We spray rice, vines and orchards under contract, with our own crews in the field and our own repair workshop.
We need a folding, battery-powered multirotor crop sprayer that one person can carry to the field edge and fly, 200 a year.

1. Carry 10 L of spray liquid. Ready to fly with battery in and tank empty, weigh no more than 14.5 kg.
2. Give at least 1.5 times the full take-off weight in thrust. If one motor fails with a full tank, the machine must still land under control.
3. Fly 10 minutes on one of our existing packs, leaving with a full tank, at a mean draw of no more than 3.1 kW. The packs have 12 cells, 44.4 V and 12 Ah. They weigh 3.8 kg and measure 150 x 190 x 72 mm. Changing a pack takes no tools.
4. Spray at least 2 L/min in flat fans at 3 bar, without dripping when the pump stops.
5. Folded, with propellers and battery fitted, go into 950 x 950 x 600 mm. Open, span no more than 2.5 m over the propeller tips.
6. Open and fold by hand. The arms must lock by themselves and stay free of play as they wear.
7. Stand a level landing at three times full weight.
8. Work in spray mist, fertiliser and dust, and be rinsed daily. The electronics must stay dry.
9. A broken blade is changed at the field edge in 10 minutes with hand keys. Bent structure is replaced in our workshop.
10. One action cuts all power, and the battery cannot be connected the wrong way round.
11. The filler takes our S60 x 6 canister caps (DIN 61).
12. Cost aim: 4,500 euros each without battery, and no more than 60,000 euros of tooling in all.

# The design

**How many rotors survive a dead motor**

The brief allows 24.5 kg with a full tank. My parts add up to an estimated 15.9 kg dry, before leads. With 0.6 kg allowed for those, I size for 26.5 kg, or 260 N.

Four rotors cannot hold attitude when one stops. With six, only four of the remaining five can balance roll and yaw, at 65 N each. With eight turning in alternate directions, no rotor needs more than 46 N: the dead rotor's two neighbours and the two at right angles to it give 46 N each, the opposite one 38 N and the last two 19 N each. I take eight, each good for 54 N at 4,750 rpm, or 432 N in all.

Each rotor is 2 x (26 + 263) = 578 mm across. The centres lie on a ring of 810 mm radius, 620 mm apart, which leaves 42 mm between tips and spans 2.2 m.

Hover takes 32.5 N a rotor. The ideal power through a 0.262 m² disc is 231 W. At 70% rotor and 85% motor efficiency that is about 390 W, or 3.1 kW for eight. Torque follows thrust: 1.45 x 32.5/54 = 0.87 N m in hover, against a rating of 0.9 and a peak of 1.45. Only 3% is left, so motor heat is to be measured in hover with a full tank. A bought 130 rpm/V outrunner drives each hub directly on its own two ball bearings. At 0.073 N m/A the peak takes 20 A, where its 40 A controller is limited.

**Folding a 2.2 m ring into a 0.95 m square**

Eight straight arms hinged at the body would be about 620 mm long. Folded down, they need over 650 mm of height. Folded sideways, their ends lie 650 mm from the centre, and only the square's four corners reach that far.

So four fixed tubes run out along the diagonals, and each ends in a Y-joint with two upright hinges, 402 mm out. Each arm is 436 mm from pin to rotor and folds along a side of the square, one inside and one outside. Folded, the machine is about 845 mm square and 529 mm high.

**A hinge that locks itself**

Full thrust puts 54 N x 0.431 m = 23 N m on the closing faces. A threaded collar would carry that, but somebody must remember to tighten it. I use a spring latch. A 4 mm cross pin rides over two hooks on the Y-joint and drops behind them, and a push on a button frees it. From the top edge of the face to the lower hook is 29 mm, so hook and hinge pin share about 0.8 kN.

The hooks slope at 8 degrees and stop the pin 1.4 mm short of its slot's end, so the spring takes up wear. With friction at both hook and slot, the slope needs a coefficient of about 0.07 to lock by itself, and oily spray could bring it below that. An arm that lets go in flight brings the machine down, so before release a second, sprung catch, which only the closed arm sets, must block the pin's way out of the hooks without help from friction; folding then takes one more push.

Y-joints and sleeves are milled from 7075-T6. Dies for the Y-joint, two hands of sleeve and the motor mount would take most of the tooling budget for 800 to 1,600 pieces a year. Milling needs only fixtures.

**Tubes: price against mass**

The arm tubes are 25 x 1 mm. At the sleeve's mouth they see 21 N m on a section modulus of 435 mm³, or 49 MPa. The fixed tubes carry two rotors, 108 N x 0.599 m = 65 N m at the clamp. With a 2 mm wall that is 84 MPa, and the bending of their free length lifts the rotors 7.8 mm. A 1 mm wall would let them rise 13.8 mm.

All tubes are sawn from carbon tube, with fibre along it and at 45 degrees, for about 70 GPa lengthwise, as in aluminium. They weigh 0.93 kg together. 7075-T6 of the same sizes is cheaper but would weigh 1.64 kg, and the machine is too heavy already. A glass ply outside and resin on the cut edges keep the carbon off the aluminium sockets, which would corrode against it in wet fertiliser.

At 1.1 N m a pinch screw squeezes the 1 mm wall with up to 130 MPa round its girth, so clamped tubes are to be tested for cracks. Carbon also twists more easily: with one motor dead, the other on its Y-joint loads the fixed tube with 46 N x 0.31 m = 14 N m, which the flight test must cover.

**The body as a shallow box**

Two laser-cut 7075 plates, 2 mm thick and 40 mm apart, hold two milled clamps on each fixed tube. The 65 N m becomes 1.5 kN in each plate, which dowels carry, so it does not hang on screw friction. The lid and skirt are vacuum-formed ASA. Injection moulds for shells this large would not pay at 200 a year.

**Blades that fold and come off**

Blades are injection moulded in glass-filled nylon over a bronze bush, at 1,600 a year of each hand. Here two moulds are worth their price. A 30 g blade centred about 125 mm from the axis pulls 0.93 kN at full speed. A 5 mm dowel held in both hub and plate carries it. Two screws release the plate and both blades.

**Tank, battery and legs**

The tank is rotationally moulded HDPE, because a blow mould costs too much for 200. It holds about 10 L below its roof, and the neck adds room. It hangs from four milled brackets clamped to the legs. The battery lies above it on a laminate tray, slides in over a ramp from the front and is held by two straps.

The legs are clamped in their sockets by one M3 screw each. At 1.1 N m that gives about 1.8 kN of pinch and at least 270 N of grip, against some 45 N hanging on each leg in hover.

A landing at three times weight puts 195 N on each leg. The 13 degree lean makes that 14 N m at the bracket, or 37 MPa in the 20 x 1.5 mm tube. The skids see up to 100 MPa if the load lands on their tips.

**Liquid and wires across a moving joint**

A bought 3.5 L/min diaphragm pump feeds four anti-drip flat-fan nozzles of 0.6 L/min each. The 8 mm hoses run outside the tubes and bow under the hinge pins. Each motor's 7.5 mm harness runs inside, passes under the latch rod and ends in a keyed 30 A plug on the power board. T-seals, grommets and foam boots close the canopy.

**Building and repairing it**

Clamps, board, skirt and leg sockets go on the lower plate, then the diagonal branches. Eight bench-built arms are pinned on before the upper plate closes the box, and the clamps are then tightened through key holes. Tank, legs, skids, nozzles, rotors, lid and battery follow.

The harness is drawn through the arm before its plug is soldered on, so changing an arm needs a soldering iron. That suits the workshop, not the field.

**Against the brief**

1. Payload: 10 L as drawn, with only the neck's 0.4 L to spare. Wall and shrinkage vary in rotational moulding, so the first tanks are to be measured. Dry mass: missed, about 15.9 kg plus leads against 14.5 kg. The carbon tubes save only 0.7 kg, at a higher price. Before release the other parts must lose the remaining 1.4 kg plus the weight of the leads; where is still to be worked out against their strength.
2. Thrust: 432/260 = 1.66, with 0.6 kg allowed for leads. It needs 4,750/130 = 37 V plus the losses in windings and leads, so it is to be tested on a nearly empty pack. Motor failure: 46 N needed of 54 N, which takes 1.24 N m, above the motors' continuous 0.9; how long they bear that is to be had from their maker, then tested in flight.
3. Endurance: with pump and electronics a full tank takes 3.2 kW, which would drain the pack's 533 Wh in 10 minutes. The tank empties in about 4 minutes, so the mean is about 1.9 kW, or 310 Wh; to be tested. Pack change without tools: met.
4. Spray: 2.4 L/min from the nozzles' rating; pressure and dripping to be tested.
5. Size: met, 845 x 845 x 529 mm folded and 2.2 m open. Whether one person can carry that, at about 16.5 kg, is to be tried.
6. Folding by hand: met. Inner arms fold first. The folded end has no stop, only about 1 N m of friction. With the machine tipped on edge, motor and controller alone pull with 0.345 kg x 9.81 x 0.436 m = 1.5 N m, so a strap must hold the folded arms. Self-locking: missed, as long as only friction keeps an oily latch shut. Where the second catch fits beside latch rod and harness, and how the closing arm sets it, is still to be worked out. Locking when dirty and play after wear are to be tested.
7. Landing: 37 MPa in the legs and 100 MPa in the skids are low against the 300 MPa or more that such carbon tube bears; the whole gear is to be drop tested.
8. Sealing, and corrosion of motors, hinges and latches by fertiliser: to be tested.
9. Blade change: two screws, set with thread locker; to be timed.
10. Isolation: met by one keyed plug, which must be fitted to each existing pack. It carries 180 A for a minute, against about 160 A at full throttle. A chafed harness could burn before the pack's 200 A fuse blows, so each motor outlet has its own 25 A blade fuse on the power board, above the controller's 20 A and within the plug's 30 A. It is rated for 58 V, against 50.4 V from a full pack.
11. Filler: met, S60 x 6.
12. Price and tooling: not costed; quotes for milled parts, tubes and the moulds of blades, tank and canopy are needed before release.

The model does not have three changes yet: its other parts are still at their present weight, and it lacks the second catch on the hinges and the strap round the folded arms.

design.py (build123d, millimetres) builds the pieces and their assembly, and ends with product, the parts list, where each made piece names the folder of its shop programs. Its other words: bodies: what moves as one, the first standing still; joins: how the copies of a body hold; joints: a tree, each at 0 in the pose drawn; stops: copies that meet at the end of a range; springs: their two ends; cables: drawn only; order: each copy with the way it comes from, and how far; show: about six seconds of the product at work; carries: the load of its use; yearly: how many are made in a year; spec: the ratings, loads, sizes and flows of such a product; drives: what moves each axis; tools: tool points with their payload; balances: it walks, flies, swims or balances. Part 1 of 4:

FILE: design.py
"""Folding eight-rotor crop sprayer, 10 L, drawn folded. The nose points to -x."""
import functools
import math

from build123d import *


# ---- Axes
ARM_Z = 460  # height of all tube axes
Y_RADIUS = 402  # centre to the pair of hinge pins, along the diagonal
PIN_SPAN = 44.5  # each hinge pin beside the diagonal
Y_ANGLE = 40.5  # an open arm against the diagonal: the rotors then stand on a regular octagon
ARM_OFFSET = 23.5  # tube axis beside its hinge pin
ARM_LENGTH = 436  # hinge pin to rotor axis
PIVOT = 26  # rotor axis to blade pivot
BLADE_LENGTH = 263
STAGGER = 10  # the clockwise rotors stand this much higher, so that folded blades pass each other

# ---- Tubes and their slit sockets
TUBE = 25
ARM_TUBE_WALL, FIXED_TUBE_WALL = 1, 2
LEG_TUBE, LEG_TUBE_WALL, SKID_WALL = 20, 1.5, 1
SOCKET_WALL, SOCKET_PLAY, TUBE_HOLE, LEAD_IN = 3, 0.15, 3.1, 0.5  # the play takes stock tube that is 0.1 over size
HARNESS, HARNESS_SPAN, HARNESS_Y, HARNESS_Z, TUBE_PLUG, PLUG_GRIP = 7.5, 4.5, 18.4, -3.5, 12, 1.5
SLIT, SAW, SAW_DIP = 1.5, 45, 4  # width of a slit, the saw that cuts it, and how far that dips into the bore
RIB_HALF, RIB_FILLET = 6, 4.2
LINER_FLANGE, LINER_GRIP = 20.5, 0.3
CLEARANCE = {3: 3.4, 4: 4.5, 5: 5.5}
PITCH = {3: 0.5, 4: 0.7, 5: 0.8, 6: 1, 10: 1}
HEAD_SEAT, COUNTERSINK = {3: 6.5, 4: 8}, 6.8

# ---- Hinge and latch, in the sleeve's frame: the pin at the origin, x along the arm
HINGE_PIN, HINGE_PLAY = 5, 0.06  # the plating takes 0.02 of the play
HINGE_HALF = 18  # half the height of Y-head and sleeve block
FACE = 5  # the faces that close on each other
FORK_HALF, FORK_FLOOR = 12, 37.5
SLEEVE_PASSAGE, SLEEVE_STEP, ROOT_LINER = TUBE - 2 * ARM_TUBE_WALL, 0.5, 11
KNUCKLE_R, KNUCKLE_HALF, KNUCKLE_TOP = 5.5, 11, 9.8  # the friction washer lies over the knuckle
PIN_HEAD, PIN_HEAD_HIGH = 7, 2
PIN_FLOAT, PIN_THREAD, KEY, KEY_DEEP, KEY_ROOM = 0.2, 6.5, 2.5, 2, 0.5
PIN_SHANK = 2 * HINGE_HALF - PIN_HEAD_HIGH + PIN_FLOAT
BOND = 0.03  # bushes and latch pins are set in retaining compound, which leaves the thin walls round them unstressed and parts bronze from aluminium
BUSH_D, BUSH_LENGTH, BUSH_FLANGE, BUSH_FLANGE_HIGH, BUSH_LEAD = 7, 6, 10, 1, 0.4
BLOCK_BACK, BLOCK_NEAR, BLOCK_FAR = 16.5, 7.5, 42.5
SLEEVE_MOUTH, SLEEVE_PINCH, SLEEVE_LOCATE = 45, 40, 31
SLEEVE_SLIT_END = 30  # the saw's last place, from which the slit runs to the floor of the tube's seat
POCKET_NEAR, POCKET_FAR, POCKET_HALF, POCKET_FLOOR = 14, 39.5, 14.5, 15.2
LATCH_X, LATCH_Y, LATCH_Z, LATCH_TRAVEL, LATCH_SLOT = 9.5, 30, 4.5, 5, 4.15  # the rod lies high, and the harness passes under it
WEDGE, LATCHED = 8, 1.4  # the hooks' self-locking slope stops the pin this far short of the slot's end, so that the spring takes up all play
LATCH_GUIDE, LATCH_ROD, LATCH_PIN, LATCH_PIN_LENGTH = 5.8, 5.5, 4, 35  # the rod floats, so that the pin's ends bear in the slot
LATCH_TAIL, LATCH_BUTTON, LATCH_BUTTON_HIGH = 12, 7, 2
SPRING_D, SPRING_WIRE, SPRING_FITTED, SPRING_FREE = 7, 0.6, 10.5, 15
HOOK_LOW, HOOK_HIGH = 8, 13.5
HOOK_THROAT, HOOK_BACK, HOOK_BARB, HOOK_TOP, HOOK_LAND = 32.7, 36.4, 27.3, 14.8, 0.3
HOOK_RAMP, HOOK_NOSE = 33, 0.3  # slope of the lead-in, which the latch pin meets on its arc round the hinge, and the radius at its top

# ---- Y-joint: x along the diagonal, from the hinge pins
Y_SHOULDER, Y_MOUTH, Y_BORE_END, Y_PASSAGE = -19, -62, -22, 19
Y_BAR, Y_BAR_TIP, Y_SCOOP_HALF, Y_BEVEL, Y_WINDOW_FLOOR = 6.5, 45, 8, 2, 2
Y_NECK, Y_GUSSET, Y_PINCH, Y_LOCATE, Y_SLIT_END = 17.5, 7, -55, (-52, -27), -44

# ---- Motor mount: the rotor axis at the origin, the tube toward -x
POD_R, POD_NECK, POD_END, POD_LOW, POD_TOP = 31, 16.5, -74, -14, 12
POD_WALL, POD_DECK, POD_POCKET_END, POD_PASSAGE = 2, 3, -66, 16
MOUNT_MOUTH, MOUNT_BORE_END, MOUNT_PINCH, MOUNT_LOCATE = -104, -76, -99, -86
MOUNT_SLIT_END = -89
MOTOR_PCD, LEAD_AT, LEAD_HOLE = 30, -22, 8  # four M4 on a 30 circle, the face of a 62 mm motor
COVER_SCREWS = [(17, 21), (17, -21), (-70, 0)]
COVER, COVER_BOSS, COVER_THREAD, MOTOR_PILOT = 1, 7, 7, 14
CONTROLLER, CONTROLLER_AT = (60, 26, 10), -22

# ---- Motor, hub and blade
MOTOR_D, MOTOR_HIGH, MOTOR_BASE, MOTOR_SHAFT = 70, 27, 5, 8
BELL_CONE, BELL_DROP, BASE_GROOVE = 7, 2, 1
STATOR_D, STATOR_HIGH, STATOR_Z, TOWER_D = 62, 14, 7.5, 19
BELL_WALL, FLUX_RING = 0.6, 1.4
BEARING_D, BEARING_WIDE, BEARING_Z, BEARING_RACE = 16, 5, (2, 16.5), (10.6, 10.8)
HUB_SCREW, HUB_PILOT, HUB_FOOT, HUB_WING, HUB_POST = 11.5, 4, 1, 4.5, 8
ROOT_R, ROOT_THICK, ROOT_PAD, WASHER = 8, 4.5, 26, 0.5
EYE_THICK, EYE_DRAFT, EYE_BUSH, EYE_GROOVE, EYE_GROOVE_DEEP = 6.5, 5, 7, 2, 0.3
PAD_D, PAD, PAD_GAP = 10, 1.5, 1.2  # a rubber washer, squeezed by a fifth, gives blades and nozzles their friction
PLATE_THICK, PLATE_WAIST, PLATE_RECESS, PLATE_RIM = 5, 12, 1.5, 2.5
PIVOT_D, PIVOT_LENGTH, PIVOT_PLAY, PIVOT_SEAT, PIVOT_CAP, KNOCK_OUT = 5, 14, 0.03, 3.5, 2.8, 3
# Sections of the blade: x, leading edge (y, z), trailing edge (y, z), thickness. The pitch is about 8.5 inch.
BLADE_ROWS = [(7, 6.5, 0, -6.5, 0, 2.6), (14, 8.5, 0.3, -9.5, -0.6, 3), (22, 12, 1.6, -15, -2, 3.4), (30, 14.5, 3.6, -21.5, -4.4, 3.8),
              (39, 15.8, 5.4, -28.5, -7.8, 4), (48, 16, 6.2, -34.5, -10.8, 4.1), (57, 15.9, 6.2, -36, -11.4, 4.1), (68, 15.6, 5.9, -34, -10.3, 4),
              (83, 15.1, 5.3, -31, -8.6, 3.8), (103, 14.4, 4.5, -27.6, -6.7, 3.5), (128, 13.6, 3.7, -24, -5, 3.2), (155, 12.7, 3, -20.6, -3.7, 2.9),
              (182, 11.8, 2.3, -17.5, -2.7, 2.5), (209, 10.8, 1.8, -14.6, -1.9, 2.1), (236, 9.9, 1.4, -11.8, -1.4, 1.8), (BLADE_LENGTH, 9, 1.1, -9, -1.1, 1.5)]
BLADE_EDGE = 0.9
BLADE_SWING = (-100, 122)  # from straight out: trailing edge first, where the root meets the hub's stop, and leading edge first
STOP_FROM, STOP_ROOT = 3, 9

# ---- Centre frame
DECK_GAP, DECK_PLATE = 40, 2
DECK_X, DECK_Y, DECK_CUT = 128, 129, 154
CLAMP_AT, CLAMP_THICK, CLAMP_SCREW, CLAMP_PINCH = (104, 144), 12, 14, 23.5
CLAMP_FAR, CLAMP_THREAD, CLAMP_HEAD, KEY_ACCESS = 28, 7.5, 8, 7
DOWEL, DOWEL_LENGTH, KEY_DOWEL_LENGTH, DOWEL_PRESS, DOWEL_PLAY = 5, 10, 12, 0.02, 0.03
DOWEL_PROUD, KEY_DOWEL_PROUD = 1, 0.25  # beyond the plates; the clamps' dowels stop short of the tube's seat
FIXED_TUBE_START, TIE_AT, ARM_TIES = 98, 295, (68, 250)
SPACERS, SPACER_D = [(x, y) for x in (25, -25) for y in (114, -114)], 7
BOARD_ACROSS, BOARD_THICK, BOARD_LIFT = 110, 2, 10
BOARD_HOLES = [(48, 15), (-15, 48), (-48, -15), (15, -48)]
SOCKET_BESIDE, SOCKET_AT, SOCKET_LENGTH, HEADER_AT = 9, 45, 30, (0, -8)
SOCKETS = [(heading, side * SOCKET_BESIDE) for heading in (45, 135, 225, 315) for side in (-1, 1)] + [(180, 0), (90, 0)]  # motors, pump, power module
SOCKET_PINS, SOCKET_HOLE, SIGNAL_PIN, SIGNAL_HOLE = 7.2, 2.7, 3.65, 2  # the pins of an XT60I
OUTLET_FUSE, FUSE_AT = (5, 12, 16), -9  # inward of each motor's socket
INLET_Y, INLET_PITCH, INLET_HOLE, INLET_PAD = -38, 14, 4.6, 12
HATCHES = [((0, 59), (70, 48)), ((0, -66), (70, 62)), ((-84, 0), (56, 70))]
DECK_WINDOWS = [((0, 0), (60, 60)), ((0, 88), (60, 36)), ((92, 0), (44, 70))]
FLIGHT_UNIT, DAMPER = (72, 46, 15), 3
ANTENNA, ANTENNA_AT, ANTENNA_STAND = (48, 11), (0, 104), (30, 8)  # the compass stands close under the lid, on the side away from the battery's leads
MODULE, MODULE_AT, RECEIVER, RECEIVER_AT = (40, 34, 11), (82, 24), (40, 26, 9), (82, -24)
FEED_HOLES, FEED_HOLE = [(0, -90), (-96, 0)], 31
MAIN_LEAD, PUMP_LEAD, SENSOR_LEAD, LEAD_GRIP, LEAD_SLANT = 6, 5, 2.5, 0.3, 45
MAIN_SPAN, SENSOR_BESIDE, CLIP_Y, CLIP_DROP = 3.5, 5, -88, 4

# ---- Canopy, from the level of the tubes
CANOPY_X, CANOPY_Y, CANOPY_CUT, CANOPY_WAIST = 153, 141, 174, 143
CANOPY_CROWN, CROWN_RX, CROWN_RY = 51, 560, 1700
CANOPY_EDGE, CANOPY_CORNER, CANOPY_DRAFT, CANOPY_WALL = 9, 18, 3, 2.2
BAND_HALF, BAND_SLOPE, BAND_SUNK = 62, 18, 4
SKIRT_POST, SKIRT_EDGE, SKIRT_SUNK, CREASE = 18, 6, 3.5, 4
SEAM, GLUE_LINE, CLINCH_HOLE, SEAL_WASHER, SEAL_SQUEEZE = 0.6, 0.15, 5.4, 1, 0.2
GROMMET_HOLE, GROMMET_D = FEED_HOLE, 36
RIM_LIP, RIM_LIP_THICK, RIM_STEM, RIM_STEM_BACK = 5, 1.2, 0.8, 0.4
BEAD_WIDE, BEAD_LONG, BEAD_DEEP, BEAD_X = 32, 22, 3, -126
CATCH_Z, TONGUE_WIDE, TONGUE_THICK, TONGUE_UP, TONGUE_DOWN = -26, 24, 1.5, 16, 32

# ---- Landing gear
LEG_X, LEG_TOP_Y, LEG_LEAN = 66, 114, 13
LEG_FLANGE, LEG_FLANGE_Y, LEG_FLANGE_HALF = 8, (-20.5, 14), 20
LEG_SCREWS = [(x, y) for x in (-15.5, 15.5) for y in (-14, 7)]
LEG_MOUTH, LEG_SEAT, LEG_PINCH, LEG_SLIT_END, LEG_WINDOW = 44, 11, 38, 24, (43, 39)
BOOT, BOOT_GRIP, WINDOW_CORNER = 4, 0.8, 4
SKID_LENGTH, FOOT_D, FOOT_LENGTH, FOOT_TIP, FOOT_GRIP = 470, 30, 118, 12, 1
TEE_RUN, TEE_BRANCH, TEE_SEAT, TEE_HUB, TEE_PINCH, TEE_RIB_START = 62, 36, 12, 14, 24, 19.5
TEE_COLLAR, TEE_SLIT = 9, 2
BRACE_DOWN = 260  # along the leg

# ---- Tank and what it carries
TANK_X, TANK_Y, TANK_CUT, TANK_TOP, TANK_KNEE, TANK_FLOOR = 165, 128, 35, 320, 217, 168
TANK_EDGE, TANK_WALL = 10, 3
FLOOR_X, FLOOR_Y = (-125, 85), 62
NECK_X, NECK_R, NECK_ROOT, NECK_TOP, NECK_EDGE = 217, 38, 130, 368, 7
FILLER_D, FILLER_TOP, OUTLET_X, OUTLET_D, OUTLET_END = 60, 390, 45, 36, 150
FILLER_MOUTH, FILLER_HOLE, OUTLET_MOUTH, OUTLET_HOLE = 46, 50, 21, 25
GROOVE_Y, GROOVE_WIDE, GROOVE_DEEP, GROOVE_END = 32, 22, 4, 118
CAP_D, CAP_HIGH, CAP_TOP, CAP_RIBS, CAP_RIB, CAP_VENT = 65, 21, 2.5, 14, 2, 1.5
GASKET, GASKET_SQUEEZE, STRAINER_D, STRAINER_RIM = 1.5, 0.3, 49, 1
HANGER_Y, INSERT_D, INSERT_TAPER, INSERT_LENGTH, INSERT_THREAD = 107, 15, 7, 12, 10
TRAY, TRAY_REAR, TRAY_Y, TRAY_EAR, TRAY_WINDOWS = 3, 124, 92, 13, [(x, y) for x in (-5, 35, 75) for y in (-62, 0, 62)]
BRACKET_HIGH, BRACKET_TAB, BRACKET_HALF, BRACKET_STEP, BRACKET_PINCH, BRACKET_END = 16, 5, 13.5, 16, 48, 54
BATTERY, BATTERY_X, BATTERY_EDGE, STRAP = (150, 190, 72), 35, 3, (20, 1.5)
RAMP, RAMP_HIGH, STOP_D, STOP_HIGH, STOP_Y, STOP_THREAD = 30, 2.4, 12, 20, 54, 10.5
POWER_SOCKET_Y, POWER_SOCKET_SCREW, POWER_FLANGE, POWER_SOCKET_HIGH, POWER_PLUG = -113, 17, 3.5, 18, (18, 23, 14)
POLE_Y, POLE_D, POLE_LENGTH, PLUG_NOSE, PLUG_KEY, PLUG_PLAY = 5.5, 7, 10, 12, 5, 0.1
PUMP_PLATE, PUMP_INSERTS = 5, [(x, y) for x in (-110, -5) for y in (-45, 45)]
PUMP_X, PUMP_FEET = -58, [(x, y) for x in (-24, 24) for y in (-31, 31)]
PUMP_FOOT, PUMP_AXIS, PUMP_PORT, OUTLET_DROP = 4, 31, (-42, 46), -17
LINE_Y, SENSOR_X, MANIFOLD_X, LINE_SCREW, LINE_DROP, SENSOR_HALF = -88, -38, 18, 19.5, 20, 22
LARGE_PORT, SMALL_PORT, LINE_FLANGE = 18, 14, 3  # push-in collets for 12 and 8 mm hose
MANIFOLD_OUTLETS = [((23, y, -LINE_DROP), (1, 0, 0)) for y in (-7.5, 7.5)] + [((x, -21, -LINE_DROP), (0, -1, 0)) for x in (-10, 10)]
NOZZLE_AT, HOLDER_WIDE, HOLDER_FLAT, HOLDER_DROP, HOLDER_LUG = -111.5, 14, 18, 26.05, 6.5
SWIVEL_WIDE, SWIVEL_R, SWIVEL_LENGTH, SWIVEL_PORT, SWIVEL_WAY, SWIVEL_THREAD, SWIVEL_HOLE = 19, 8, 36, -16, 23.5, 14.5, 5.1
STALK_X, STALK_D, STALK_BORE, STALK_LENGTH, STALK_THREAD = 10, 13, 6, 74, 12
O_RING, NECK_D, NECK_WIDE, GLAND_D, GLAND_DEEP = (8.5, 1.5), 8.6, 2, 11, 3  # the ring lies in a groove of the thread, squeezed by a fifth
RING_AT, NUT_HIGH, NUT_ACROSS, NUT_RUN, STALK_FLATS, FLATS_AT, FLATS_WIDE = 0.7, 5, 16, 6, 11, -18, 10
HOSE, HOSE_ROLL, HOSE_BOW, FITTING, NOZZLE_BODY = 8, 45, 42, 16, 32
NOZZLE_STOW, LEG_TIE = 90, 175
HOSE_DROP = (TUBE + HOSE) / 2 + 0.2

FOLD_MOST, FOLD = 105, [105, 88, 100.5, 88, 101, 89.5, 105, 88.5]
HUB_HEADING = [15, 62, 113, 137, 4, 66, 111, 140]
BLADE_HEADING = [(83, 76.5), (-6, 0.5), (188.5, 183.5), (70, 76), (-109, -103), (178, 171), (-5, 2), (258.5, 253)]
NOZZLE_SWING = {1: 72, 2: 45, 5: 0, 6: 0}  # the four side arms spray
RED_CORNERS, RED_ARMS = (1, 2), (3, 4)

DECK_LOW, DECK_HIGH = ARM_Z - DECK_GAP / 2, ARM_Z + DECK_GAP / 2
UNDER_DECK = DECK_LOW - DECK_PLATE
BOARD_Z = DECK_LOW + BOARD_LIFT
SKIRT_DEPTH = ARM_Z - UNDER_DECK + SKIRT_POST + CANOPY_WALL
ARM_TUBE_LENGTH = ARM_LENGTH + MOUNT_BORE_END - BLOCK_BACK - SLEEVE_STEP
FIXED_TUBE_LENGTH = Y_RADIUS + Y_BORE_END - FIXED_TUBE_START
HUB_SEAT = HUB_FOOT + HUB_WING
HUB_GAP = WASHER + EYE_THICK + PAD_GAP
BASE = (Align.CENTER, Align.CENTER, Align.MIN)
UP, DOWN = (0, 0, 1), (0, 0, -1)


def sin(degrees):
    return math.sin(math.radians(degrees))


def cos(degrees):
    return math.cos(math.radians(degrees))


def tan(degrees):
    return math.tan(math.radians(degrees))


LEG_REACH = (UNDER_DECK - FOOT_D / 2) / cos(LEG_LEAN)  # lower plate to skid axis, along the leg
LEG_LENGTH = LEG_REACH - LEG_SEAT - TEE_SEAT
BRACE_LENGTH = 2 * (LEG_X - TEE_SEAT)
TEE_CROSS_SLIT = TEE_RUN / 2 - TEE_COLLAR - TEE_SLIT / 2
TRAY_FRONT = -LEG_X - TRAY_EAR
BRACKET_Z = TANK_TOP + TRAY
BRACKET_REACH = LEG_TOP_Y + (UNDER_DECK - BRACKET_Z) * tan(LEG_LEAN) - HANGER_Y  # tank screw to leg axis


# ---- Features that several pieces share
def outline(corners):
    """A polygon of (x, y) or (x, y, corner radius)."""
    with BuildSketch() as sketch:
        Polygon(*[c[:2] for c in corners], align=None)
        for x, y, radius in (c for c in corners if len(c) == 3):
            fillet(sketch.vertices().sort_by_distance((x, y, 0))[0], radius)
    face = sketch.sketch.face()
    return face if face.normal_at().Z > 0 else -face


def both_sides(half):
    """The corners of an outline that is symmetric about x."""
    return half + [(x, -y, *radius) for x, y, *radius in reversed(half) if y]


def octagon(x, y, cut, radius):
    """A rectangle whose corners are cut off at the distance cut along the diagonals."""
    s = cut * math.sqrt(2)
    return outline(both_sides([(x, s - x, radius), (s - y, y, radius), (y - s, y, radius), (-x, s - x, radius)]))


def rod(at, way, d, length, mode=Mode.ADD):
    with Locations(Plane(origin=at, z_dir=way)):
        Cylinder(d / 2, length, align=BASE, mode=mode)


def hole(at, way, d, depth):
    rod(at, way, d, depth, Mode.SUBTRACT)


def tapped(at, way, size, depth):
    """A blind thread, with its core hole three pitches deeper."""
    hole(at, way, size, depth)
    hole(at, way, size - PITCH[size], depth + 3 * PITCH[size])


def block(x, y, z, mode=Mode.ADD):
    with Locations((sum(x) / 2, sum(y) / 2, sum(z) / 2)):
        Box(abs(x[1] - x[0]), abs(y[1] - y[0]), abs(z[1] - z[0]), mode=mode)


def pinch_offset(tube, size):
    return tube / 2 + SOCKET_WALL + size - 0.5


def saw_offset(tube):
    return tube / 2 - SAW_DIP + SAW / 2


def socket_section(tube, size, corner=2):
    """A socket's ring, with the rib for its pinch screw toward -x."""
    reach = pinch_offset(tube, size) + size + 1
    with BuildSketch() as sketch:
        Circle(tube / 2 + SOCKET_WALL)
        with Locations((-reach / 2, 0)):
            Rectangle(reach, 2 * RIB_HALF)
        fillet([v for v in sketch.vertices() if abs(abs(v.Y) - RIB_HALF) < 0.01 and v.X > 1 - reach], RIB_FILLET)
        if corner:
            fillet(sketch.vertices().group_by(Axis.X)[0], corner)
    return sketch.sketch


def slit_and_pinch(tube, size, y, saw_from, saw_to, screw_x):
    """Slits a socket that lies along x at y, on its -y side; the screw pulls from above into the lower lip."""
    with BuildSketch() as saw:
        with Locations(((saw_from + saw_to) / 2, y - saw_offset(tube))):
            Circle(SAW / 2) if saw_from == saw_to else SlotCenterToCenter(abs(saw_to - saw_from), SAW)
    extrude(saw.sketch, SLIT / 2, both=True, mode=Mode.SUBTRACT)
    at = (screw_x, y - pinch_offset(tube, size))
    hole((*at, 0), UP, CLEARANCE[size], tube)
    hole((*at, RIB_HALF - 0.5), UP, HEAD_SEAT[size], tube)
    hole((*at, 0), DOWN, size, tube)


def locating_seat(tube):
    return tube / 2 + SOCKET_WALL - 0.2


def locating_hole(tube, x, y):
    """A spot-faced M3 hole through the top of a socket, whose screw keeps the tube from turning."""
    hole((x, y, 0), UP, 3, tube)
    hole((x, y, locating_seat(tube)), UP, HEAD_SEAT[3], 1)


def lead_in(at, way, d, size=LEAD_IN):
    with Locations(Plane(origin=at, z_dir=way)):
        Cone(d / 2 + size, d / 2, size, align=BASE, mode=Mode.SUBTRACT)


# ---- Canopy
def band_section(y, grown, inset):
    """The canopy's sunk middle band, seen along y, grown by that much toward the raised bands."""
    x = CANOPY_WAIST - inset + grown
    top = CANOPY_CROWN - BAND_SUNK - inset + grown * 0.6
    lean, radius = tan(CANOPY_DRAFT), CROWN_RX - inset
    shoulder = top - radius + math.sqrt(radius**2 - (x - 1.5) ** 2)
    with BuildSketch(Plane.XZ.offset(-y)) as sketch:
        with BuildLine():
            ThreePointArc((shoulder * lean - x, shoulder), (0, top), (x - shoulder * lean, shoulder))
            Polyline((x - shoulder * lean, shoulder), (x + 5 * lean, -5), (-x - 5 * lean, -5), (shoulder * lean - x, shoulder))
        make_face()
        fillet(sketch.vertices().group_by(Axis.Y)[-1], CANOPY_EDGE - inset)
    return sketch.sketch.face()


def skirt_section(y, grown, inset):
    """The same band on the skirt."""
    x, deep = CANOPY_WAIST - inset + grown, SKIRT_DEPTH - SKIRT_SUNK - inset + grown * 0.4
    lean = tan(CANOPY_DRAFT)
    low = [(side * (x - deep * lean), -deep, SKIRT_EDGE - inset) for side in (1, -1)]
    return Plane.XZ.offset(-y) * outline([(x + 5 * lean, 5), *low, (-x - 5 * lean, 5)])


def waist(section, inset):
    """All that the middle band and its two slopes leave of the canopy."""
    half = BAND_HALF + inset / 3
    rows = [(half, 0), (half + BAND_SLOPE, BAND_SLOPE * 0.8), (CANOPY_Y + 10, BAND_SLOPE * 0.8)]
    rows = [(-y, grown) for y, grown in reversed(rows)] + rows
    return Solid.make_loft([section(y, grown, inset).outer_wire() for y, grown in rows], ruled=True)


def creases(body):
    """The edges at which two faces meet at an angle."""
    sides = {}
    for face in body.faces():
        for edge in face.edges():
            sides.setdefault(edge, []).append(face.normal_at(edge @ 0.5))
    return ShapeList(edge for edge, normals in sides.items() if normals[0].get_angle(normals[-1]) > 5)


def canopy_plan(inset, z):
    inset += abs(z) * tan(CANOPY_DRAFT)
    return Pos(0, 0, z) * octagon(CANOPY_X - inset, CANOPY_Y - inset, CANOPY_CUT - inset, CANOPY_CORNER - inset)


@functools.cache
def lid_body(inset):
    top = CANOPY_CROWN - inset
    with BuildPart() as crown:
        with BuildSketch(Plane.YZ):
            with BuildLine():
                edge = top - (CANOPY_Y + 10) ** 2 / (2 * CROWN_RY)
                ThreePointArc((-CANOPY_Y - 10, edge), (0, top), (CANOPY_Y + 10, edge))
                Polyline((CANOPY_Y + 10, edge), (CANOPY_Y + 10, -60), (-CANOPY_Y - 10, -60), (-CANOPY_Y - 10, edge))
            make_face()
        axis = Axis((0, 0, CANOPY_CROWN - CROWN_RX), (0, 1, 0))
        revolve(axis=axis, revolution_arc=50)
    with BuildPart() as part:
        loft([canopy_plan(inset, 0), canopy_plan(inset, CANOPY_CROWN + 5)])
        add(crown.part.rotate(axis, -25), mode=Mode.INTERSECT)
        fillet(part.faces().sort_by(Axis.Z)[-1].edges(), CANOPY_EDGE - inset)
        add(waist(band_section, inset), mode=Mode.INTERSECT)
        fillet([edge for edge in creases(part.part) if edge.center().Z > 1], CREASE)
    return part.part


def bead_plan(inset, rise):
    """A level section of the bead under the skirt's nose."""
    with BuildSketch(Plane.XY.offset(SKIRT_SUNK - SKIRT_DEPTH - BEAD_DEEP + inset + rise)) as sketch:
        with Locations((BEAD_X, 0)):
            RectangleRounded(BEAD_LONG + rise - 1.2 * inset, BEAD_WIDE + rise - 1.2 * inset, 6 + rise / 2 - 0.6 * inset)
    return sketch.sketch.face()


@functools.cache
def skirt_body(inset):
    with BuildPart() as bead:
        loft([bead_plan(inset, rise) for rise in (0, 2 * BEAD_DEEP)])
        fillet(bead.faces().sort_by(Axis.Z)[0].edges(), CREASE - inset)
    with BuildPart() as part:
        loft([canopy_plan(inset, inset - SKIRT_DEPTH), canopy_plan(inset, 0)])
        fillet(part.faces().sort_by(Axis.Z)[0].edges(), SKIRT_EDGE - inset)
        add(waist(skirt_section, inset), mode=Mode.INTERSECT)
        fillet([edge for edge in creases(part.part) if edge.center().Z < -1], CREASE)
        add(bead.part)
    return part.part


def trim_rim():
    """Leaves a seam between lid and skirt, and notches both for the tubes."""
    block((-Y_RADIUS, Y_RADIUS), (-Y_RADIUS, Y_RADIUS), (-SEAM / 2, SEAM / 2), Mode.SUBTRACT)
    for corner in range(4):
        hole((0, 0, 0), (cos(45 + 90 * corner), sin(45 + 90 * corner), 0), GROMMET_HOLE, Y_RADIUS)


def make_lid():
    with BuildPart() as part:
        add(lid_body(0))
        add(lid_body(CANOPY_WALL), mode=Mode.SUBTRACT)
        trim_rim()
    return part.part


def catch_place(side):
    """On the inside of the skirt's front or back wall, z pointing out of it."""
    return Rot(0, 0, 90 - 90 * side) * Pos(CANOPY_WAIST - CANOPY_WALL, 0, 0) * Rot(0, CANOPY_DRAFT, 0) * Pos(0, 0, CATCH_Z) * Rot(0, 90, 0)


LEG_WINDOWS = [(x * LEG_X, y * (LEG_TOP_Y + 1)) for x in (1, -1) for y in (1, -1)]


def make_skirt():
    with BuildPart() as part:
        add(skirt_body(0))
        add(skirt_body(CANOPY_WALL), mode=Mode.SUBTRACT)
        trim_rim()
        for side in (1, -1):
            with Locations(catch_place(side)):
                Cylinder(CLEARANCE[4] / 2, 10, mode=Mode.SUBTRACT)
        with BuildSketch(Plane.XY.offset(-SKIRT_DEPTH)):
            with Locations(LEG_WINDOWS):
                RectangleRounded(*LEG_WINDOW, WINDOW_CORNER)
            with Locations(FEED_HOLES):
                Circle(FEED_HOLE / 2)
            with Locations(SPACERS):
                Circle(CLEARANCE[3] / 2)
        extrude(amount=SKIRT_EDGE + 1, mode=Mode.SUBTRACT)
    return part.part


def make_lid_tongue():
    """Bonded inside the lid; the screw in the skirt draws it tight. The origin lies at the seam, on the wall."""
    lean = tan(CANOPY_DRAFT)
    back = TONGUE_THICK / cos(CANOPY_DRAFT)
    ends = [(-lean * high * cos(CANOPY_DRAFT), way * high * cos(CANOPY_DRAFT), way) for high, way in ((TONGUE_UP, 1), (TONGUE_DOWN, -1))]
    inner = [(x - TONGUE_THICK * cos(CANOPY_DRAFT), z - way * TONGUE_THICK * sin(CANOPY_DRAFT)) for x, z, way in ends]
    with BuildPart() as part:
        section = outline([(0, 0, 2 * TONGUE_THICK), ends[0][:2], inner[0], (-back, 0, TONGUE_THICK), inner[1], ends[1][:2]])
        extrude(Plane.XZ * section, TONGUE_WIDE / 2, both=True)
        with Locations(Rot(0, CANOPY_DRAFT, 0) * Pos(0, 0, CATCH_Z) * Rot(0, 90, 0)):
            Cylinder(CLINCH_HOLE / 2, 10, mode=Mode.SUBTRACT)
    return part.part


def rim_seal(heading):
    """One length of T-section between two grommets. Its stem fills the seam, and its lips lap both walls inside."""
    inside = lid_body(CANOPY_WALL).faces().sort_by(Axis.Z)[0].outer_wire()
    outer, wall, inner = (Face(inside.offset_2d(grown) if grown else inside) for grown in (CANOPY_WALL - RIM_STEM_BACK, 0, -RIM_LIP_THICK))
    with BuildPart() as part:
        extrude(outer, RIM_STEM / 2, both=True)
        extrude(wall, RIM_LIP, both=True)
        extrude(inner, RIM_LIP, both=True, mode=Mode.SUBTRACT)
        block((0, CANOPY_WAIST - CANOPY_WALL + 0.05), (-TONGUE_WIDE / 2, TONGUE_WIDE / 2), (-RIM_LIP, RIM_LIP), Mode.SUBTRACT)  # here the lid's tongue laps the seam
        apex = GROMMET_D / 2 / sin(45)
        sector = [turn(x, y, heading) for x, y in ((apex, 0), (apex + CANOPY_CUT, CANOPY_CUT), (apex + CANOPY_CUT, -CANOPY_CUT))]
        extrude(outline(sector), RIM_LIP, both=True, mode=Mode.INTERSECT)
    return part.part


def make_leg_boot():
    """Foam that fills a window of the skirt round the leg's socket. The origin lies at the window's middle."""
    axis = LEG_TOP_Y + (SKIRT_POST + CANOPY_WALL - BOOT / 2) * tan(LEG_LEAN) - LEG_WINDOWS[0][1]
    reach = pinch_offset(LEG_TUBE, 3) + 4 - BOOT_GRIP
    with BuildPart() as part:
        with BuildSketch():
            RectangleRounded(LEG_WINDOW[0] + BOOT_GRIP, LEG_WINDOW[1] + BOOT_GRIP, WINDOW_CORNER + BOOT_GRIP / 2)
            with Locations((0, axis)):
                Circle(LEG_TUBE / 2 + SOCKET_WALL - BOOT_GRIP / 2, mode=Mode.SUBTRACT)
            with Locations((0, axis - reach / 2)):
                RectangleRounded(2 * RIB_HALF - BOOT_GRIP, reach, 2, mode=Mode.SUBTRACT)
        extrude(amount=BOOT)
    return part.part


# ---- Tank
def strap_groove(y, inset, rise):
    """A level section of one of the two grooves in the tank's top, which the battery straps run in."""
    with BuildSketch(Plane.XY.offset(TANK_TOP - GROOVE_DEEP - inset + rise)) as sketch:
        with Locations((GROOVE_END - TANK_X, y)):
            RectangleRounded(2 * (TANK_X + rise) + 0.8 * inset, GROOVE_WIDE + 2 * rise + 0.8 * inset, 3 + rise)
    return sketch.sketch.face()


@functools.cache
def tank_body(inset):
    """The closed tank, as the mould forms it, or its room."""
    top, knee, floor = TANK_TOP - inset, TANK_KNEE + inset / 2, TANK_FLOOR + inset
    half, wide = (FLOOR_X[1] - FLOOR_X[0]) / 2 - inset / 4, FLOOR_Y - inset / 3
    rim = octagon(TANK_X - inset, TANK_Y - inset, (TANK_X + TANK_Y - TANK_CUT) / math.sqrt(2) - inset, 25 - inset)
    sole = octagon(half, wide, (half + wide - 12) / math.sqrt(2), 15)
    shelf, slope = NECK_TOP - inset, inset * math.sqrt(2)
    over, under = NECK_X - NECK_R - NECK_TOP - 4 + slope, NECK_X + NECK_R - NECK_TOP + 24 - slope  # x - z on the neck's two slopes
    with BuildPart() as neck:
        with BuildSketch(Plane.XY.offset(TANK_KNEE)):
            with Locations((NECK_X - NECK_ROOT / 2, 0)):
                SlotCenterToCenter(NECK_ROOT, 2 * (NECK_R - inset))
        extrude(amount=NECK_TOP - TANK_KNEE + 1)
        side = outline([(under + shelf, shelf), (over + shelf, shelf, 15 - inset), (over + 295, 295), (over + 295, 235), (under + 235, 235)])
        extrude(Plane.XZ * side, 2 * NECK_R, both=True, mode=Mode.INTERSECT)
        flanks = [e for f in neck.faces() if abs(f.normal_at().Z) < 0.01 and f.center().X > NECK_ROOT for e in f.edges()]
        fillet([e for e in flanks if flanks.count(e) == 1 and e.center().X > over + 296 and e.center().Z > 236], NECK_EDGE - inset)
    with BuildPart() as part:
        loft([Pos(sum(FLOOR_X) / 2, 0, floor) * sole, Pos(0, 0, knee) * rim], ruled=True)
        extrude(Pos(0, 0, knee) * rim, top - knee)
        fillet(part.edges().filter_by_position(Axis.Z, top - 0.01, top + 0.01).filter_by(Plane.XY), TANK_EDGE - inset)
        fillet(part.edges().filter_by_position(Axis.Z, knee - 0.01, knee + 0.01).filter_by(Plane.XY), TANK_EDGE - inset)
        fillet(creases(part.part), TANK_EDGE - inset)
        add(neck.part)
        fillet(creases(part.part), TANK_WALL + inset)
        for y in (GROOVE_Y, -GROOVE_Y):
            loft([strap_groove(y, inset, rise) for rise in (0, 2 * GROOVE_DEEP)], mode=Mode.SUBTRACT)
    return part.part


HANGERS = [(x * LEG_X, y * HANGER_Y) for y in (1, -1) for x in (1, -1)]
INSERTS = [Plane((*at, TANK_TOP), (1, 0, 0), DOWN) for at in HANGERS] + [Plane((*at, TANK_FLOOR), (1, 0, 0), UP) for at in PUMP_INSERTS]


def insert_body(grown=0):
    """The tapered blind pocket of an insert, or the boss that the wall forms over it."""
    r, high = INSERT_D / 2 + grown / cos(INSERT_TAPER), INSERT_LENGTH + grown
    with BuildPart() as part:
        turned([(0, 0), (r, 0), (r - high * tan(INSERT_TAPER), high, 1.5 + grown), (0, high)])
    return part.part


def make_tank():
    """Only filler and outlet pierce the wall. The mould holds no inserts, so they are spin-welded into its blind pockets"""
    with BuildPart() as part:
        add(tank_body(0))
        add(tank_body(TANK_WALL), mode=Mode.SUBTRACT)
        with Locations(INSERTS):
            add(insert_body(TANK_WALL))
            add(insert_body(), mode=Mode.SUBTRACT)
        hole((NECK_X, 0, NECK_TOP), DOWN, FILLER_HOLE, TANK_WALL + 1)
        hole((OUTLET_X, 0, TANK_FLOOR), UP, OUTLET_HOLE, TANK_WALL + 1)
    return part.part


# ---- Folding joint
def on_face(x, y, *radius):
    """A point of the open sleeve's frame, in the Y-joint's frame."""
    return (x * cos(Y_ANGLE) + y * sin(Y_ANGLE), PIN_SPAN + x * sin(Y_ANGLE) - y * cos(Y_ANGLE), *radius)


Y_FLANK = [(Y_SHOULDER, Y_NECK), (-FACE, Y_NECK - FACE - Y_SHOULDER)]
SCOOP_CORNER = on_face(FACE - Y_BAR, (PIN_SPAN - Y_SCOOP_HALF + (FACE - Y_BAR) * (sin(Y_ANGLE) - cos(Y_ANGLE))) / (sin(Y_ANGLE) + cos(Y_ANGLE)))


def scoop(grown=0):
    """The hollow between the two branches, closed at the front."""
    front = on_face(FACE - Y_BAR, (PIN_SPAN + (FACE - Y_BAR) * sin(Y_ANGLE)) / cos(Y_ANGLE))[0]
    with BuildSketch() as sketch:
        add(outline(both_sides([(front, 0, 5), (*SCOOP_CORNER, 5.5), (0, Y_SCOOP_HALF, 5.5)])))
        if grown:
            offset(amount=grown)
    return sketch.sketch.face()


def flank_track(side):
    """The ends of the line, 1 outside a branch's flank, along which that is bevelled."""
    return [(x + (along - 1) * cos(45), side * (y + (along + 1) * sin(45))) for (x, y), along in zip(Y_FLANK, (-2, -5))]


def flank_bevel(side, grown):
    start, end = (Vector(at) for at in flank_track(side))
    with BuildSketch() as sketch:
        SlotCenterPoint((start + end) / 2, end, 2 * (1 + grown))
    return sketch.sketch.face()


def make_y_joint():
    lug = (-FACE, PIN_SPAN + FACE * (1 + cos(Y_ANGLE)) / sin(Y_ANGLE), FACE)
    head = outline(both_sides([(0, Y_SCOOP_HALF, 5.5), (*SCOOP_CORNER, 5.5), on_face(FACE - Y_BAR, Y_BAR_TIP, 3), on_face(FACE, Y_BAR_TIP, 3), lug, (*Y_FLANK[1], 5.5), Y_FLANK[0]]))
    catch, root = (LATCH_X + LATCH_PIN / 2 / cos(WEDGE) + (LATCH_Y - LATCHED - y) * tan(WEDGE) for y in (HOOK_BARB, HOOK_THROAT))
    ramp = (HOOK_TOP - catch - HOOK_LAND) * tan(HOOK_RAMP)
    hook = [(FACE - 1, HOOK_BARB), (FACE, HOOK_BARB), (FACE, HOOK_THROAT, 2.6), (root, HOOK_THROAT, 2.6), (catch, HOOK_BARB), (catch + HOOK_LAND, HOOK_BARB),
            (HOOK_TOP, HOOK_BARB + ramp, HOOK_NOSE), (HOOK_TOP, HOOK_BACK, 3), (FACE, HOOK_BACK, 2.6), (FACE, HOOK_BACK + 3), (FACE - 1, HOOK_BACK + 3)]
    with BuildPart() as part:
        extrude(head, HINGE_HALF, both=True)
        for side in (1, -1):
            shape = outline([(x, side * y, *radius) for x, y, *radius in (on_face(*c) for c in hook)])
            extrude(shape, HOOK_HIGH, both=True)
            block((-2 * FACE, 4 * FACE), (side * FORK_FLOOR, side * 2 * PIN_SPAN), (-FORK_HALF, FORK_HALF), Mode.SUBTRACT)
            loft([Pos(0, 0, side * (HINGE_HALF - Y_BEVEL + grown)) * scoop(grown) for grown in (-0.5, Y_BEVEL + 0.5)], mode=Mode.SUBTRACT)
            for flank in (1, -1):
                loft([Pos(0, 0, side * (HINGE_HALF - Y_BEVEL + grown)) * flank_bevel(flank, grown) for grown in (-0.5, Y_BEVEL + 0.5)], mode=Mode.SUBTRACT)
            hole((0, side * PIN_SPAN, HINGE_HALF), DOWN, HINGE_PIN, 2 * HINGE_HALF)
            hole((0, side * PIN_SPAN, HINGE_HALF), DOWN, PIN_HEAD + 0.3, PIN_HEAD_HIGH)
        block((Y_WINDOW_FLOOR, PIN_SPAN), (-PIN_SPAN, PIN_SPAN), (-HOOK_LOW, HOOK_LOW), Mode.SUBTRACT)  # the leads' way to the arms
        extrude(Plane.YZ.offset(Y_MOUTH) * socket_section(TUBE, 4), Y_SHOULDER - Y_MOUTH, dir=(1, 0, 0))
        rib = -pinch_offset(TUBE, 4) - 5
        meets = Y_SHOULDER - rib - Y_NECK
        extrude(outline([(Y_SHOULDER, -Y_NECK), (Y_SHOULDER, rib), (meets, rib, 5.5), (meets + 3, rib - 3), (meets + 3, -Y_NECK)]), Y_GUSSET, both=True)  # the rib runs out into the head
        hole((Y_MOUTH, 0, 0), (1, 0, 0), TUBE + SOCKET_PLAY, Y_BORE_END - Y_MOUTH)
        hole((Y_MOUTH, 0, 0), (1, 0, 0), Y_PASSAGE, Y_WINDOW_FLOOR + 1 - Y_MOUTH)
        lead_in((Y_MOUTH, 0, 0), (1, 0, 0), TUBE + SOCKET_PLAY)
        slit_and_pinch(TUBE, 4, 0, Y_MOUTH, Y_SLIT_END, Y_PINCH)
        for x in Y_LOCATE:
            locating_hole(TUBE, x, 0)
    return part.part


def make_inner_sleeve():
    """Root of an arm. Its block closes on the Y-joint's face and takes the two hooks into a pocket."""
    rib = ARM_OFFSET - pinch_offset(TUBE, 3) - 4.5
    meets = (KNUCKLE_R + FACE * sin(Y_ANGLE)) / cos(Y_ANGLE)
    heel = (-KNUCKLE_R * tan(90 - Y_ANGLE / 2), -KNUCKLE_R, KNUCKLE_R)
    knuckle = outline([(BLOCK_BACK, POCKET_NEAR), (FACE, POCKET_NEAR), (FACE, meets, 3.1), heel, (KNUCKLE_R - 1, -KNUCKLE_R, 8), (BLOCK_BACK, rib)])
    with BuildPart() as part:
        block((FACE, BLOCK_BACK), (BLOCK_NEAR, BLOCK_FAR), (-HINGE_HALF, HINGE_HALF))
        extrude(Pos(0, 0, -KNUCKLE_HALF) * knuckle, KNUCKLE_HALF + KNUCKLE_TOP, dir=UP)
        extrude(Plane((BLOCK_BACK, ARM_OFFSET, 0), (0, 1, 0), (1, 0, 0)) * socket_section(TUBE, 3), SLEEVE_MOUTH - BLOCK_BACK, dir=(1, 0, 0))
        mouth = (SLEEVE_MOUTH, ARM_OFFSET, 0)
        hole(mouth, (-1, 0, 0), TUBE + SOCKET_PLAY, SLEEVE_MOUTH - BLOCK_BACK - SLEEVE_STEP)
        hole(mouth, (-1, 0, 0), SLEEVE_PASSAGE, SLEEVE_MOUTH - POCKET_FLOOR)
        lead_in(mouth, (-1, 0, 0), TUBE + SOCKET_PLAY)
        with BuildSketch(Plane.YZ.offset(FACE)):
            with Locations(((POCKET_NEAR + POCKET_FAR) / 2, 0)):
                RectangleRounded(POCKET_FAR - POCKET_NEAR, 2 * POCKET_HALF, 3.1)
        extrude(amount=POCKET_FLOOR - FACE, mode=Mode.SUBTRACT)
        hole((0, 0, -HINGE_HALF), UP, BUSH_D, 2 * HINGE_HALF)
        hole((LATCH_X, BLOCK_FAR, LATCH_Z), (0, -1, 0), LATCH_GUIDE, BLOCK_FAR - LATCH_TAIL + LATCH_TRAVEL + 1.5)
        with BuildSketch():  # the slot that carries and stops the latch pin is milled through from outside
            with Locations((LATCH_X, LATCH_Y - LATCH_TRAVEL / 2)):
                SlotOverall(LATCH_TRAVEL + LATCH_PIN, LATCH_SLOT, rotation=90)
        extrude(amount=HINGE_HALF, both=True, mode=Mode.SUBTRACT)
        slit_and_pinch(TUBE, 3, ARM_OFFSET, SLEEVE_PINCH, SLEEVE_SLIT_END, SLEEVE_PINCH)
        locating_hole(TUBE, SLEEVE_LOCATE, ARM_OFFSET)
    return part.part


def make_outer_sleeve():
    with BuildPart() as part:
        add(mirror(make_inner_sleeve(), Plane.XZ, mode=Mode.PRIVATE))
    return part.part


def turned(profile, mode=Mode.ADD):
    """Revolves a list of (radius, z) about z."""
    revolve(Plane.XZ * outline(profile), Axis.Z, mode=mode)


def hex_socket(top, across, depth):
    with BuildSketch(Plane.XY.offset(top)) as sketch:
        RegularPolygon(across / 2, 6, major_radius=False)
    extrude(sketch.sketch, -depth, mode=Mode.SUBTRACT)


def make_hinge_pin():
    """Passes both lugs; a screw and washer seat on its end, clear of the fork. The underside of its head lies at z = 0."""
    r, head, top, floor = (HINGE_PIN - HINGE_PLAY) / 2, PIN_HEAD / 2, PIN_HEAD_HIGH, PIN_HEAD_HIGH - KEY_DEEP - KEY_ROOM
    with BuildPart() as part:
        turned([(0, floor - KEY / 2 / tan(59)), (KEY / 2 - 0.01, floor), (KEY / 2 - 0.01, top), (head - 0.3, top), (head, top - 0.3), (head, 0),
                (r, 0), (r, 0.3 - PIN_SHANK), (r - 0.3, -PIN_SHANK), (0, -PIN_SHANK)])
        hex_socket(top, KEY, KEY_DEEP)
        tapped((0, 0, -PIN_SHANK), UP, 3, PIN_THREAD)
    return part.part


def make_hinge_bush():
    """The underside of the flange lies at z = 0, and its chamfer leads the knuckle into the fork."""
    r, rim = (BUSH_D - BOND) / 2, BUSH_FLANGE / 2
    with BuildPart() as part:
        turned([(HINGE_PIN / 2, BUSH_FLANGE_HIGH), (rim - BUSH_LEAD, BUSH_FLANGE_HIGH), (rim, BUSH_FLANGE_HIGH - BUSH_LEAD), (rim, 0),
                (r, 0), (r, 0.3 - BUSH_LENGTH), (r - 0.3, -BUSH_LENGTH), (HINGE_PIN / 2, -BUSH_LENGTH)])
    return part.part


def make_latch_button():
    """Pushed in, it moves the latch pin out of the hooks. The origin lies at the latch pin."""
    r, tail, neck = LATCH_ROD / 2, LATCH_TAIL - LATCH_Y, BLOCK_FAR + SPRING_FITTED - LATCH_Y
    top, rim = neck + LATCH_BUTTON_HIGH, LATCH_BUTTON / 2
    with BuildPart() as part:
        turned([(0, top), (rim - 0.5, top), (rim, top - 0.5), (rim, neck), (r, neck), (r, tail + 0.4), (r - 0.4, tail), (0, tail)])
        hole((0, -LATCH_ROD, 0), (0, 1, 0), LATCH_PIN + BOND, 2 * LATCH_ROD)
    return part.part


def ring(outer, inner, high, z=0):
    with BuildPart() as part:
        rod((0, 0, z), UP, outer, high)
        hole((0, 0, z), UP, inner, high)
    return part.part


def make_latch_spring():
    return ring(SPRING_D, SPRING_D - 2 * SPRING_WIRE, SPRING_FITTED)


def tube(d, wall, length, holes=()):
    with BuildPart() as part:
        rod((0, 0, 0), (1, 0, 0), d, length)
        hole((0, 0, 0), (1, 0, 0), d - 2 * wall, length)
        for x in holes:
            hole((x, 0, 0), UP, TUBE_HOLE, d)
    return part.part


ARM_TUBE_HOLES = [x - BLOCK_BACK - SLEEVE_STEP for x in (SLEEVE_LOCATE, ARM_LENGTH + MOUNT_LOCATE)]
FIXED_TUBE_HOLES = [Y_RADIUS + x - FIXED_TUBE_START for x in Y_LOCATE]

FIXED_TUBE_KEY = CLAMP_AT[0] - FIXED_TUBE_START


def make_arm_tube():
    return tube(TUBE, ARM_TUBE_WALL, ARM_TUBE_LENGTH, ARM_TUBE_HOLES)


def make_fixed_tube():
    """The hole at the inner end takes the dowel that sets the tube's roll and depth."""
    with BuildPart() as part:
        add(tube(TUBE, FIXED_TUBE_WALL, FIXED_TUBE_LENGTH, FIXED_TUBE_HOLES))
        hole((FIXED_TUBE_KEY, 0, 0), UP, DOWEL + DOWEL_PLAY, TUBE)
    return part.part


def make_leg():
    return tube(LEG_TUBE, LEG_TUBE_WALL, LEG_LENGTH)


def make_skid():
    return tube(LEG_TUBE, SKID_WALL, SKID_LENGTH)


def make_cross_brace():
    return tube(LEG_TUBE, SKID_WALL, BRACE_LENGTH)


# ---- Motor mount and rotor
MOTOR_SCREWS = [(MOTOR_PCD / 2 * cos(45 + 90 * k), MOTOR_PCD / 2 * sin(45 + 90 * k)) for k in range(4)]


def pod_plan(inset=0, end=POD_END):
    with BuildSketch() as sketch:
        Circle(POD_R - inset)
        with Locations((end / 2, 0)):
            Rectangle(-end, 2 * (POD_NECK - inset))
        fillet([v for v in sketch.vertices() if end + 1 < v.X < 0], 12 + inset)
    return sketch.sketch.face()


def pod_pocket():
    with BuildSketch() as sketch:
        add(pod_plan(POD_WALL, POD_POCKET_END))
        with Locations(COVER_SCREWS[:2]):
            Circle(COVER_BOSS / 2, mode=Mode.SUBTRACT)
        fillet([v for v in sketch.vertices() if v.X < POD_POCKET_END + 1 or 0 < v.X < POD_R - POD_WALL - 1], 4.2)
    return sketch.sketch.face()


def make_motor_mount():
    """Seats the motor, houses its speed controller and clamps the end of the arm tube."""
    with BuildPart() as part:
        extrude(Pos(0, 0, POD_LOW) * pod_plan(), POD_TOP - POD_LOW, dir=UP)
        extrude(Plane.YZ.offset(MOUNT_MOUTH) * socket_section(TUBE, 3), POD_END - MOUNT_MOUTH, dir=(1, 0, 0))
        rib = -pinch_offset(TUBE, 3) - 4
        flare = [(POD_END, 1 - POD_NECK), (POD_END, rib), (POD_END + 1, rib), (POD_END + 1 - rib - POD_NECK, -POD_NECK, 10), (POD_END + 12, -POD_NECK), (POD_END + 12, 1 - POD_NECK)]
        extrude(Pos(0, 0, POD_LOW) * outline(flare), POD_TOP - POD_LOW, dir=UP)  # the rib runs out into the neck
        extrude(Pos(0, 0, POD_LOW) * pod_pocket(), POD_TOP - POD_DECK - POD_LOW, dir=UP, mode=Mode.SUBTRACT)
        mouth = (MOUNT_MOUTH, 0, 0)
        hole(mouth, (1, 0, 0), TUBE + SOCKET_PLAY, MOUNT_BORE_END - MOUNT_MOUTH)
        hole(mouth, (1, 0, 0), POD_PASSAGE, POD_POCKET_END + 1 - MOUNT_MOUTH)
        lead_in(mouth, (1, 0, 0), TUBE + SOCKET_PLAY)
        for at in MOTOR_SCREWS:
            hole((*at, 0), UP, CLEARANCE[4], POD_TOP)
        hole((0, 0, 0), UP, MOTOR_PILOT, POD_TOP)
        hole((LEAD_AT, 0, 0), UP, LEAD_HOLE, POD_TOP)
        for at in COVER_SCREWS[:2]:
            tapped((*at, POD_LOW), UP, 3, COVER_THREAD)
        hole((*COVER_SCREWS[2], POD_LOW), UP, 3, -POD_LOW)
        slit_and_pinch(TUBE, 3, 0, MOUNT_PINCH, MOUNT_SLIT_END, MOUNT_PINCH)
        locating_hole(TUBE, MOUNT_LOCATE, 0)
    return part.part


def make_mount_cover():
    """Closes the mount from below and cools the speed controller."""
    with BuildPart() as part:
        extrude(pod_plan(), COVER, dir=UP)
        for at in COVER_SCREWS:
            hole((*at, 0), UP, CLEARANCE[3], COVER)
    return part.part


def hub_post(hand):
    """The post's outline. Two of its corners reach out as stops, which a lagging blade meets with its root before its edge meets the motor."""
    lag, half = -BLADE_SWING[0], HUB_POST / 2
    flank = [(PIVOT - ROOT_R / sin(lag) - y / tan(lag), y) for y in (-STOP_FROM, -ROOT_R)]
    side = [(HUB_SCREW + half, half, half - 0.5), (HUB_SCREW + half, 0), (*flank[0], 1), (*flank[1], 1), (STOP_ROOT + half, -ROOT_R, 1), (STOP_ROOT, -half, 6)]
    return outline([(end * x, end * hand * y, *radius) for end in (1, -1) for x, y, *radius in side])


def hub(lift, hand):
    """Carries the two blade pivots; the plate rests on its middle post."""
    seat = HUB_SEAT + lift
    with BuildPart() as part:
        with BuildSketch():
            RectangleRounded(2 * HUB_SCREW + HUB_POST + 1, 2 * ROOT_R, 0.5 * HUB_POST)
        extrude(amount=seat - HUB_WING)
        with BuildSketch(Plane.XY.offset(seat - HUB_WING)):
            SlotCenterToCenter(2 * PIVOT, 2 * ROOT_R)
        extrude(amount=HUB_WING)
        extrude(Pos(0, 0, seat) * hub_post(hand), HUB_GAP, dir=UP)
        hole((0, 0, 0), UP, HUB_PILOT, seat + HUB_GAP)
        for side in (1, -1):
            hole((side * HUB_SCREW, 0, 0), UP, CLEARANCE[3], seat + HUB_GAP)
            hole((side * PIVOT, 0, seat), DOWN, PIVOT_D, PIVOT_SEAT)
            hole((side * PIVOT, 0, seat), DOWN, KNOCK_OUT, HUB_WING)
    return part.part


def make_low_hub():
    return hub(0, 1)


def make_high_hub():
    return hub(STAGGER, -1)


def dog_bone(inset):
    end, waist = ROOT_R - inset, PLATE_WAIST / 2 - inset
    half = [(PIVOT + end, end, end - 0.01), (HUB_SCREW - 1 + inset / 3, end, 6 - inset), (HUB_SCREW - 6 + inset / 3, waist, 6 + inset)]
    return outline(both_sides(half + [(-x, y, radius) for x, y, radius in reversed(half)]))


def make_hub_plate():
    """Caps both pivot pins, and squeezes the rubber washers that give the blades their friction."""
    with BuildPart() as part:
        extrude(dog_bone(0), PLATE_THICK)
        extrude(Pos(0, 0, PLATE_THICK) * dog_bone(PLATE_RIM), -PLATE_RECESS, mode=Mode.SUBTRACT)
        for side in (1, -1):
            hole((side * HUB_SCREW, 0, 0), UP, CLEARANCE[3], PLATE_THICK)
            hole((side * PIVOT, 0, 0), UP, PIVOT_D + PIVOT_PLAY, PIVOT_CAP)
    return part.part


def aerofoil(row, hand, share):
    """Points from the trailing to the leading edge: share 1 gives the back, -1 the face, 0 the camber line."""
    x, front, front_z, rear, rear_z, thick = row
    camber = 0.035 * (front - rear) * min(1, (x - BLADE_ROWS[0][0]) / 40)
    points = []
    for t in (0, 0.15, 0.33, 0.52, 0.7, 0.85, 0.95, 1):
        full = min(1, 2.4 * t * math.sqrt(1 - t) * (1.15 - 0.1 * t))
        z = rear_z + (front_z - rear_z) * t + 4 * camber * t * (1 - t) + share * (BLADE_EDGE + (thick - BLADE_EDGE) * full) / 2
        points.append(Vector(x, hand * (rear + (front - rear) * t), z))
    return points


def curve(points):
    return Edge.make_spline(points, parameters=[0, 0.15, 0.33, 0.52, 0.7, 0.85, 0.95, 1])


def blade(hand):
    """The origin lies at the pivot."""
    sections = []
    for row in BLADE_ROWS:
        back, face = aerofoil(row, hand, 1), aerofoil(row, hand, -1)
        sections.append(Wire([curve(back), Edge.make_line(back[-1], face[-1]), curve(face), Edge.make_line(face[0], back[0])]))
    with BuildPart() as part:
        with BuildSketch():
            with Locations((ROOT_PAD / 2 - ROOT_R / 2, 0)):
                SlotOverall(ROOT_PAD + ROOT_R, 2 * ROOT_R)
        extrude(amount=ROOT_THICK / 2, both=True)
        add(Solid.make_loft(sections))
        rise = (EYE_THICK - ROOT_THICK) / 2
        with Locations([Plane((0, 0, side * ROOT_THICK / 2), z_dir=(0, 0, side)) for side in (1, -1)]):
            Cone(ROOT_R, ROOT_R - rise * tan(EYE_DRAFT), rise, align=BASE)
        turned(bush_profile(0), Mode.SUBTRACT)
    return part.part


def bush_profile(bore):
    r, half = EYE_BUSH / 2, EYE_THICK / 2
    upper = [(r - EYE_GROOVE_DEEP, EYE_GROOVE / 2), (r, EYE_GROOVE / 2), (r, half), (bore / 2, half)]
    return upper + [(x, -z) for x, z in reversed(upper)]


def make_blade_bush():
    """Moulded into the blade's eye, where its groove keys it; it turns on the pivot pin."""
    with BuildPart() as part:
        turned(bush_profile(PIVOT_D + PIVOT_PLAY))
    return part.part


def make_ccw_blade():
    return blade(1)


def make_cw_blade():
    return blade(-1)


def turn(x, y, degrees):
    return x * cos(degrees) - y * sin(degrees), x * sin(degrees) + y * cos(degrees)


CLAMP_HOLES = [turn(r, y, 45 + 90 * corner) for corner in range(4) for r in CLAMP_AT for y in (CLAMP_SCREW, -CLAMP_SCREW)]
CLAMP_DOWELS = [turn(r, 0, 45 + 90 * corner) for corner in range(4) for r in CLAMP_AT]
CLAMP_KEYS = [turn(r, (1 if corner % 2 else -1) * CLAMP_PINCH, 45 + 90 * corner) for corner in range(4) for r in CLAMP_AT]
LEG_HOLES = [(side * (leg + x), side * (LEG_TOP_Y + y)) for side in (1, -1) for leg in (LEG_X, -LEG_X) for x, y in LEG_SCREWS]


def deck_plan(windows):
    with BuildSketch() as sketch:
        add(octagon(DECK_X, DECK_Y, DECK_CUT, 10))
        with Locations(CLAMP_DOWELS):
            Circle((DOWEL + DOWEL_PLAY) / 2, mode=Mode.SUBTRACT)
        for at, size in windows:
            with Locations(at):
                RectangleRounded(*size, 12, mode=Mode.SUBTRACT)
    return sketch.sketch


def make_lower_plate():
    """Carries the tube clamps and the power board above, the legs and the skirt below."""
    with BuildPart() as part:
        with BuildSketch():
            add(deck_plan(DECK_WINDOWS))
            with Locations(CLAMP_HOLES + LEG_HOLES + SPACERS + BOARD_HOLES):
                Circle(CLEARANCE[3] / 2, mode=Mode.SUBTRACT)
            with Locations(FEED_HOLES):
                Circle(FEED_HOLE / 2, mode=Mode.SUBTRACT)
        extrude(amount=DECK_PLATE)
    return part.part


def make_upper_plate():
    """Closes the frame and carries the flight electronics. A key reaches each clamp's pinch screw through it."""
    with BuildPart() as part:
        with BuildSketch():
            add(deck_plan(HATCHES))
            with Locations(CLAMP_HOLES + SPACERS):
                Circle(CLEARANCE[3] / 2, mode=Mode.SUBTRACT)
            with Locations(CLAMP_KEYS):
                Circle(KEY_ACCESS / 2, mode=Mode.SUBTRACT)
        extrude(amount=DECK_PLATE)
    return part.part
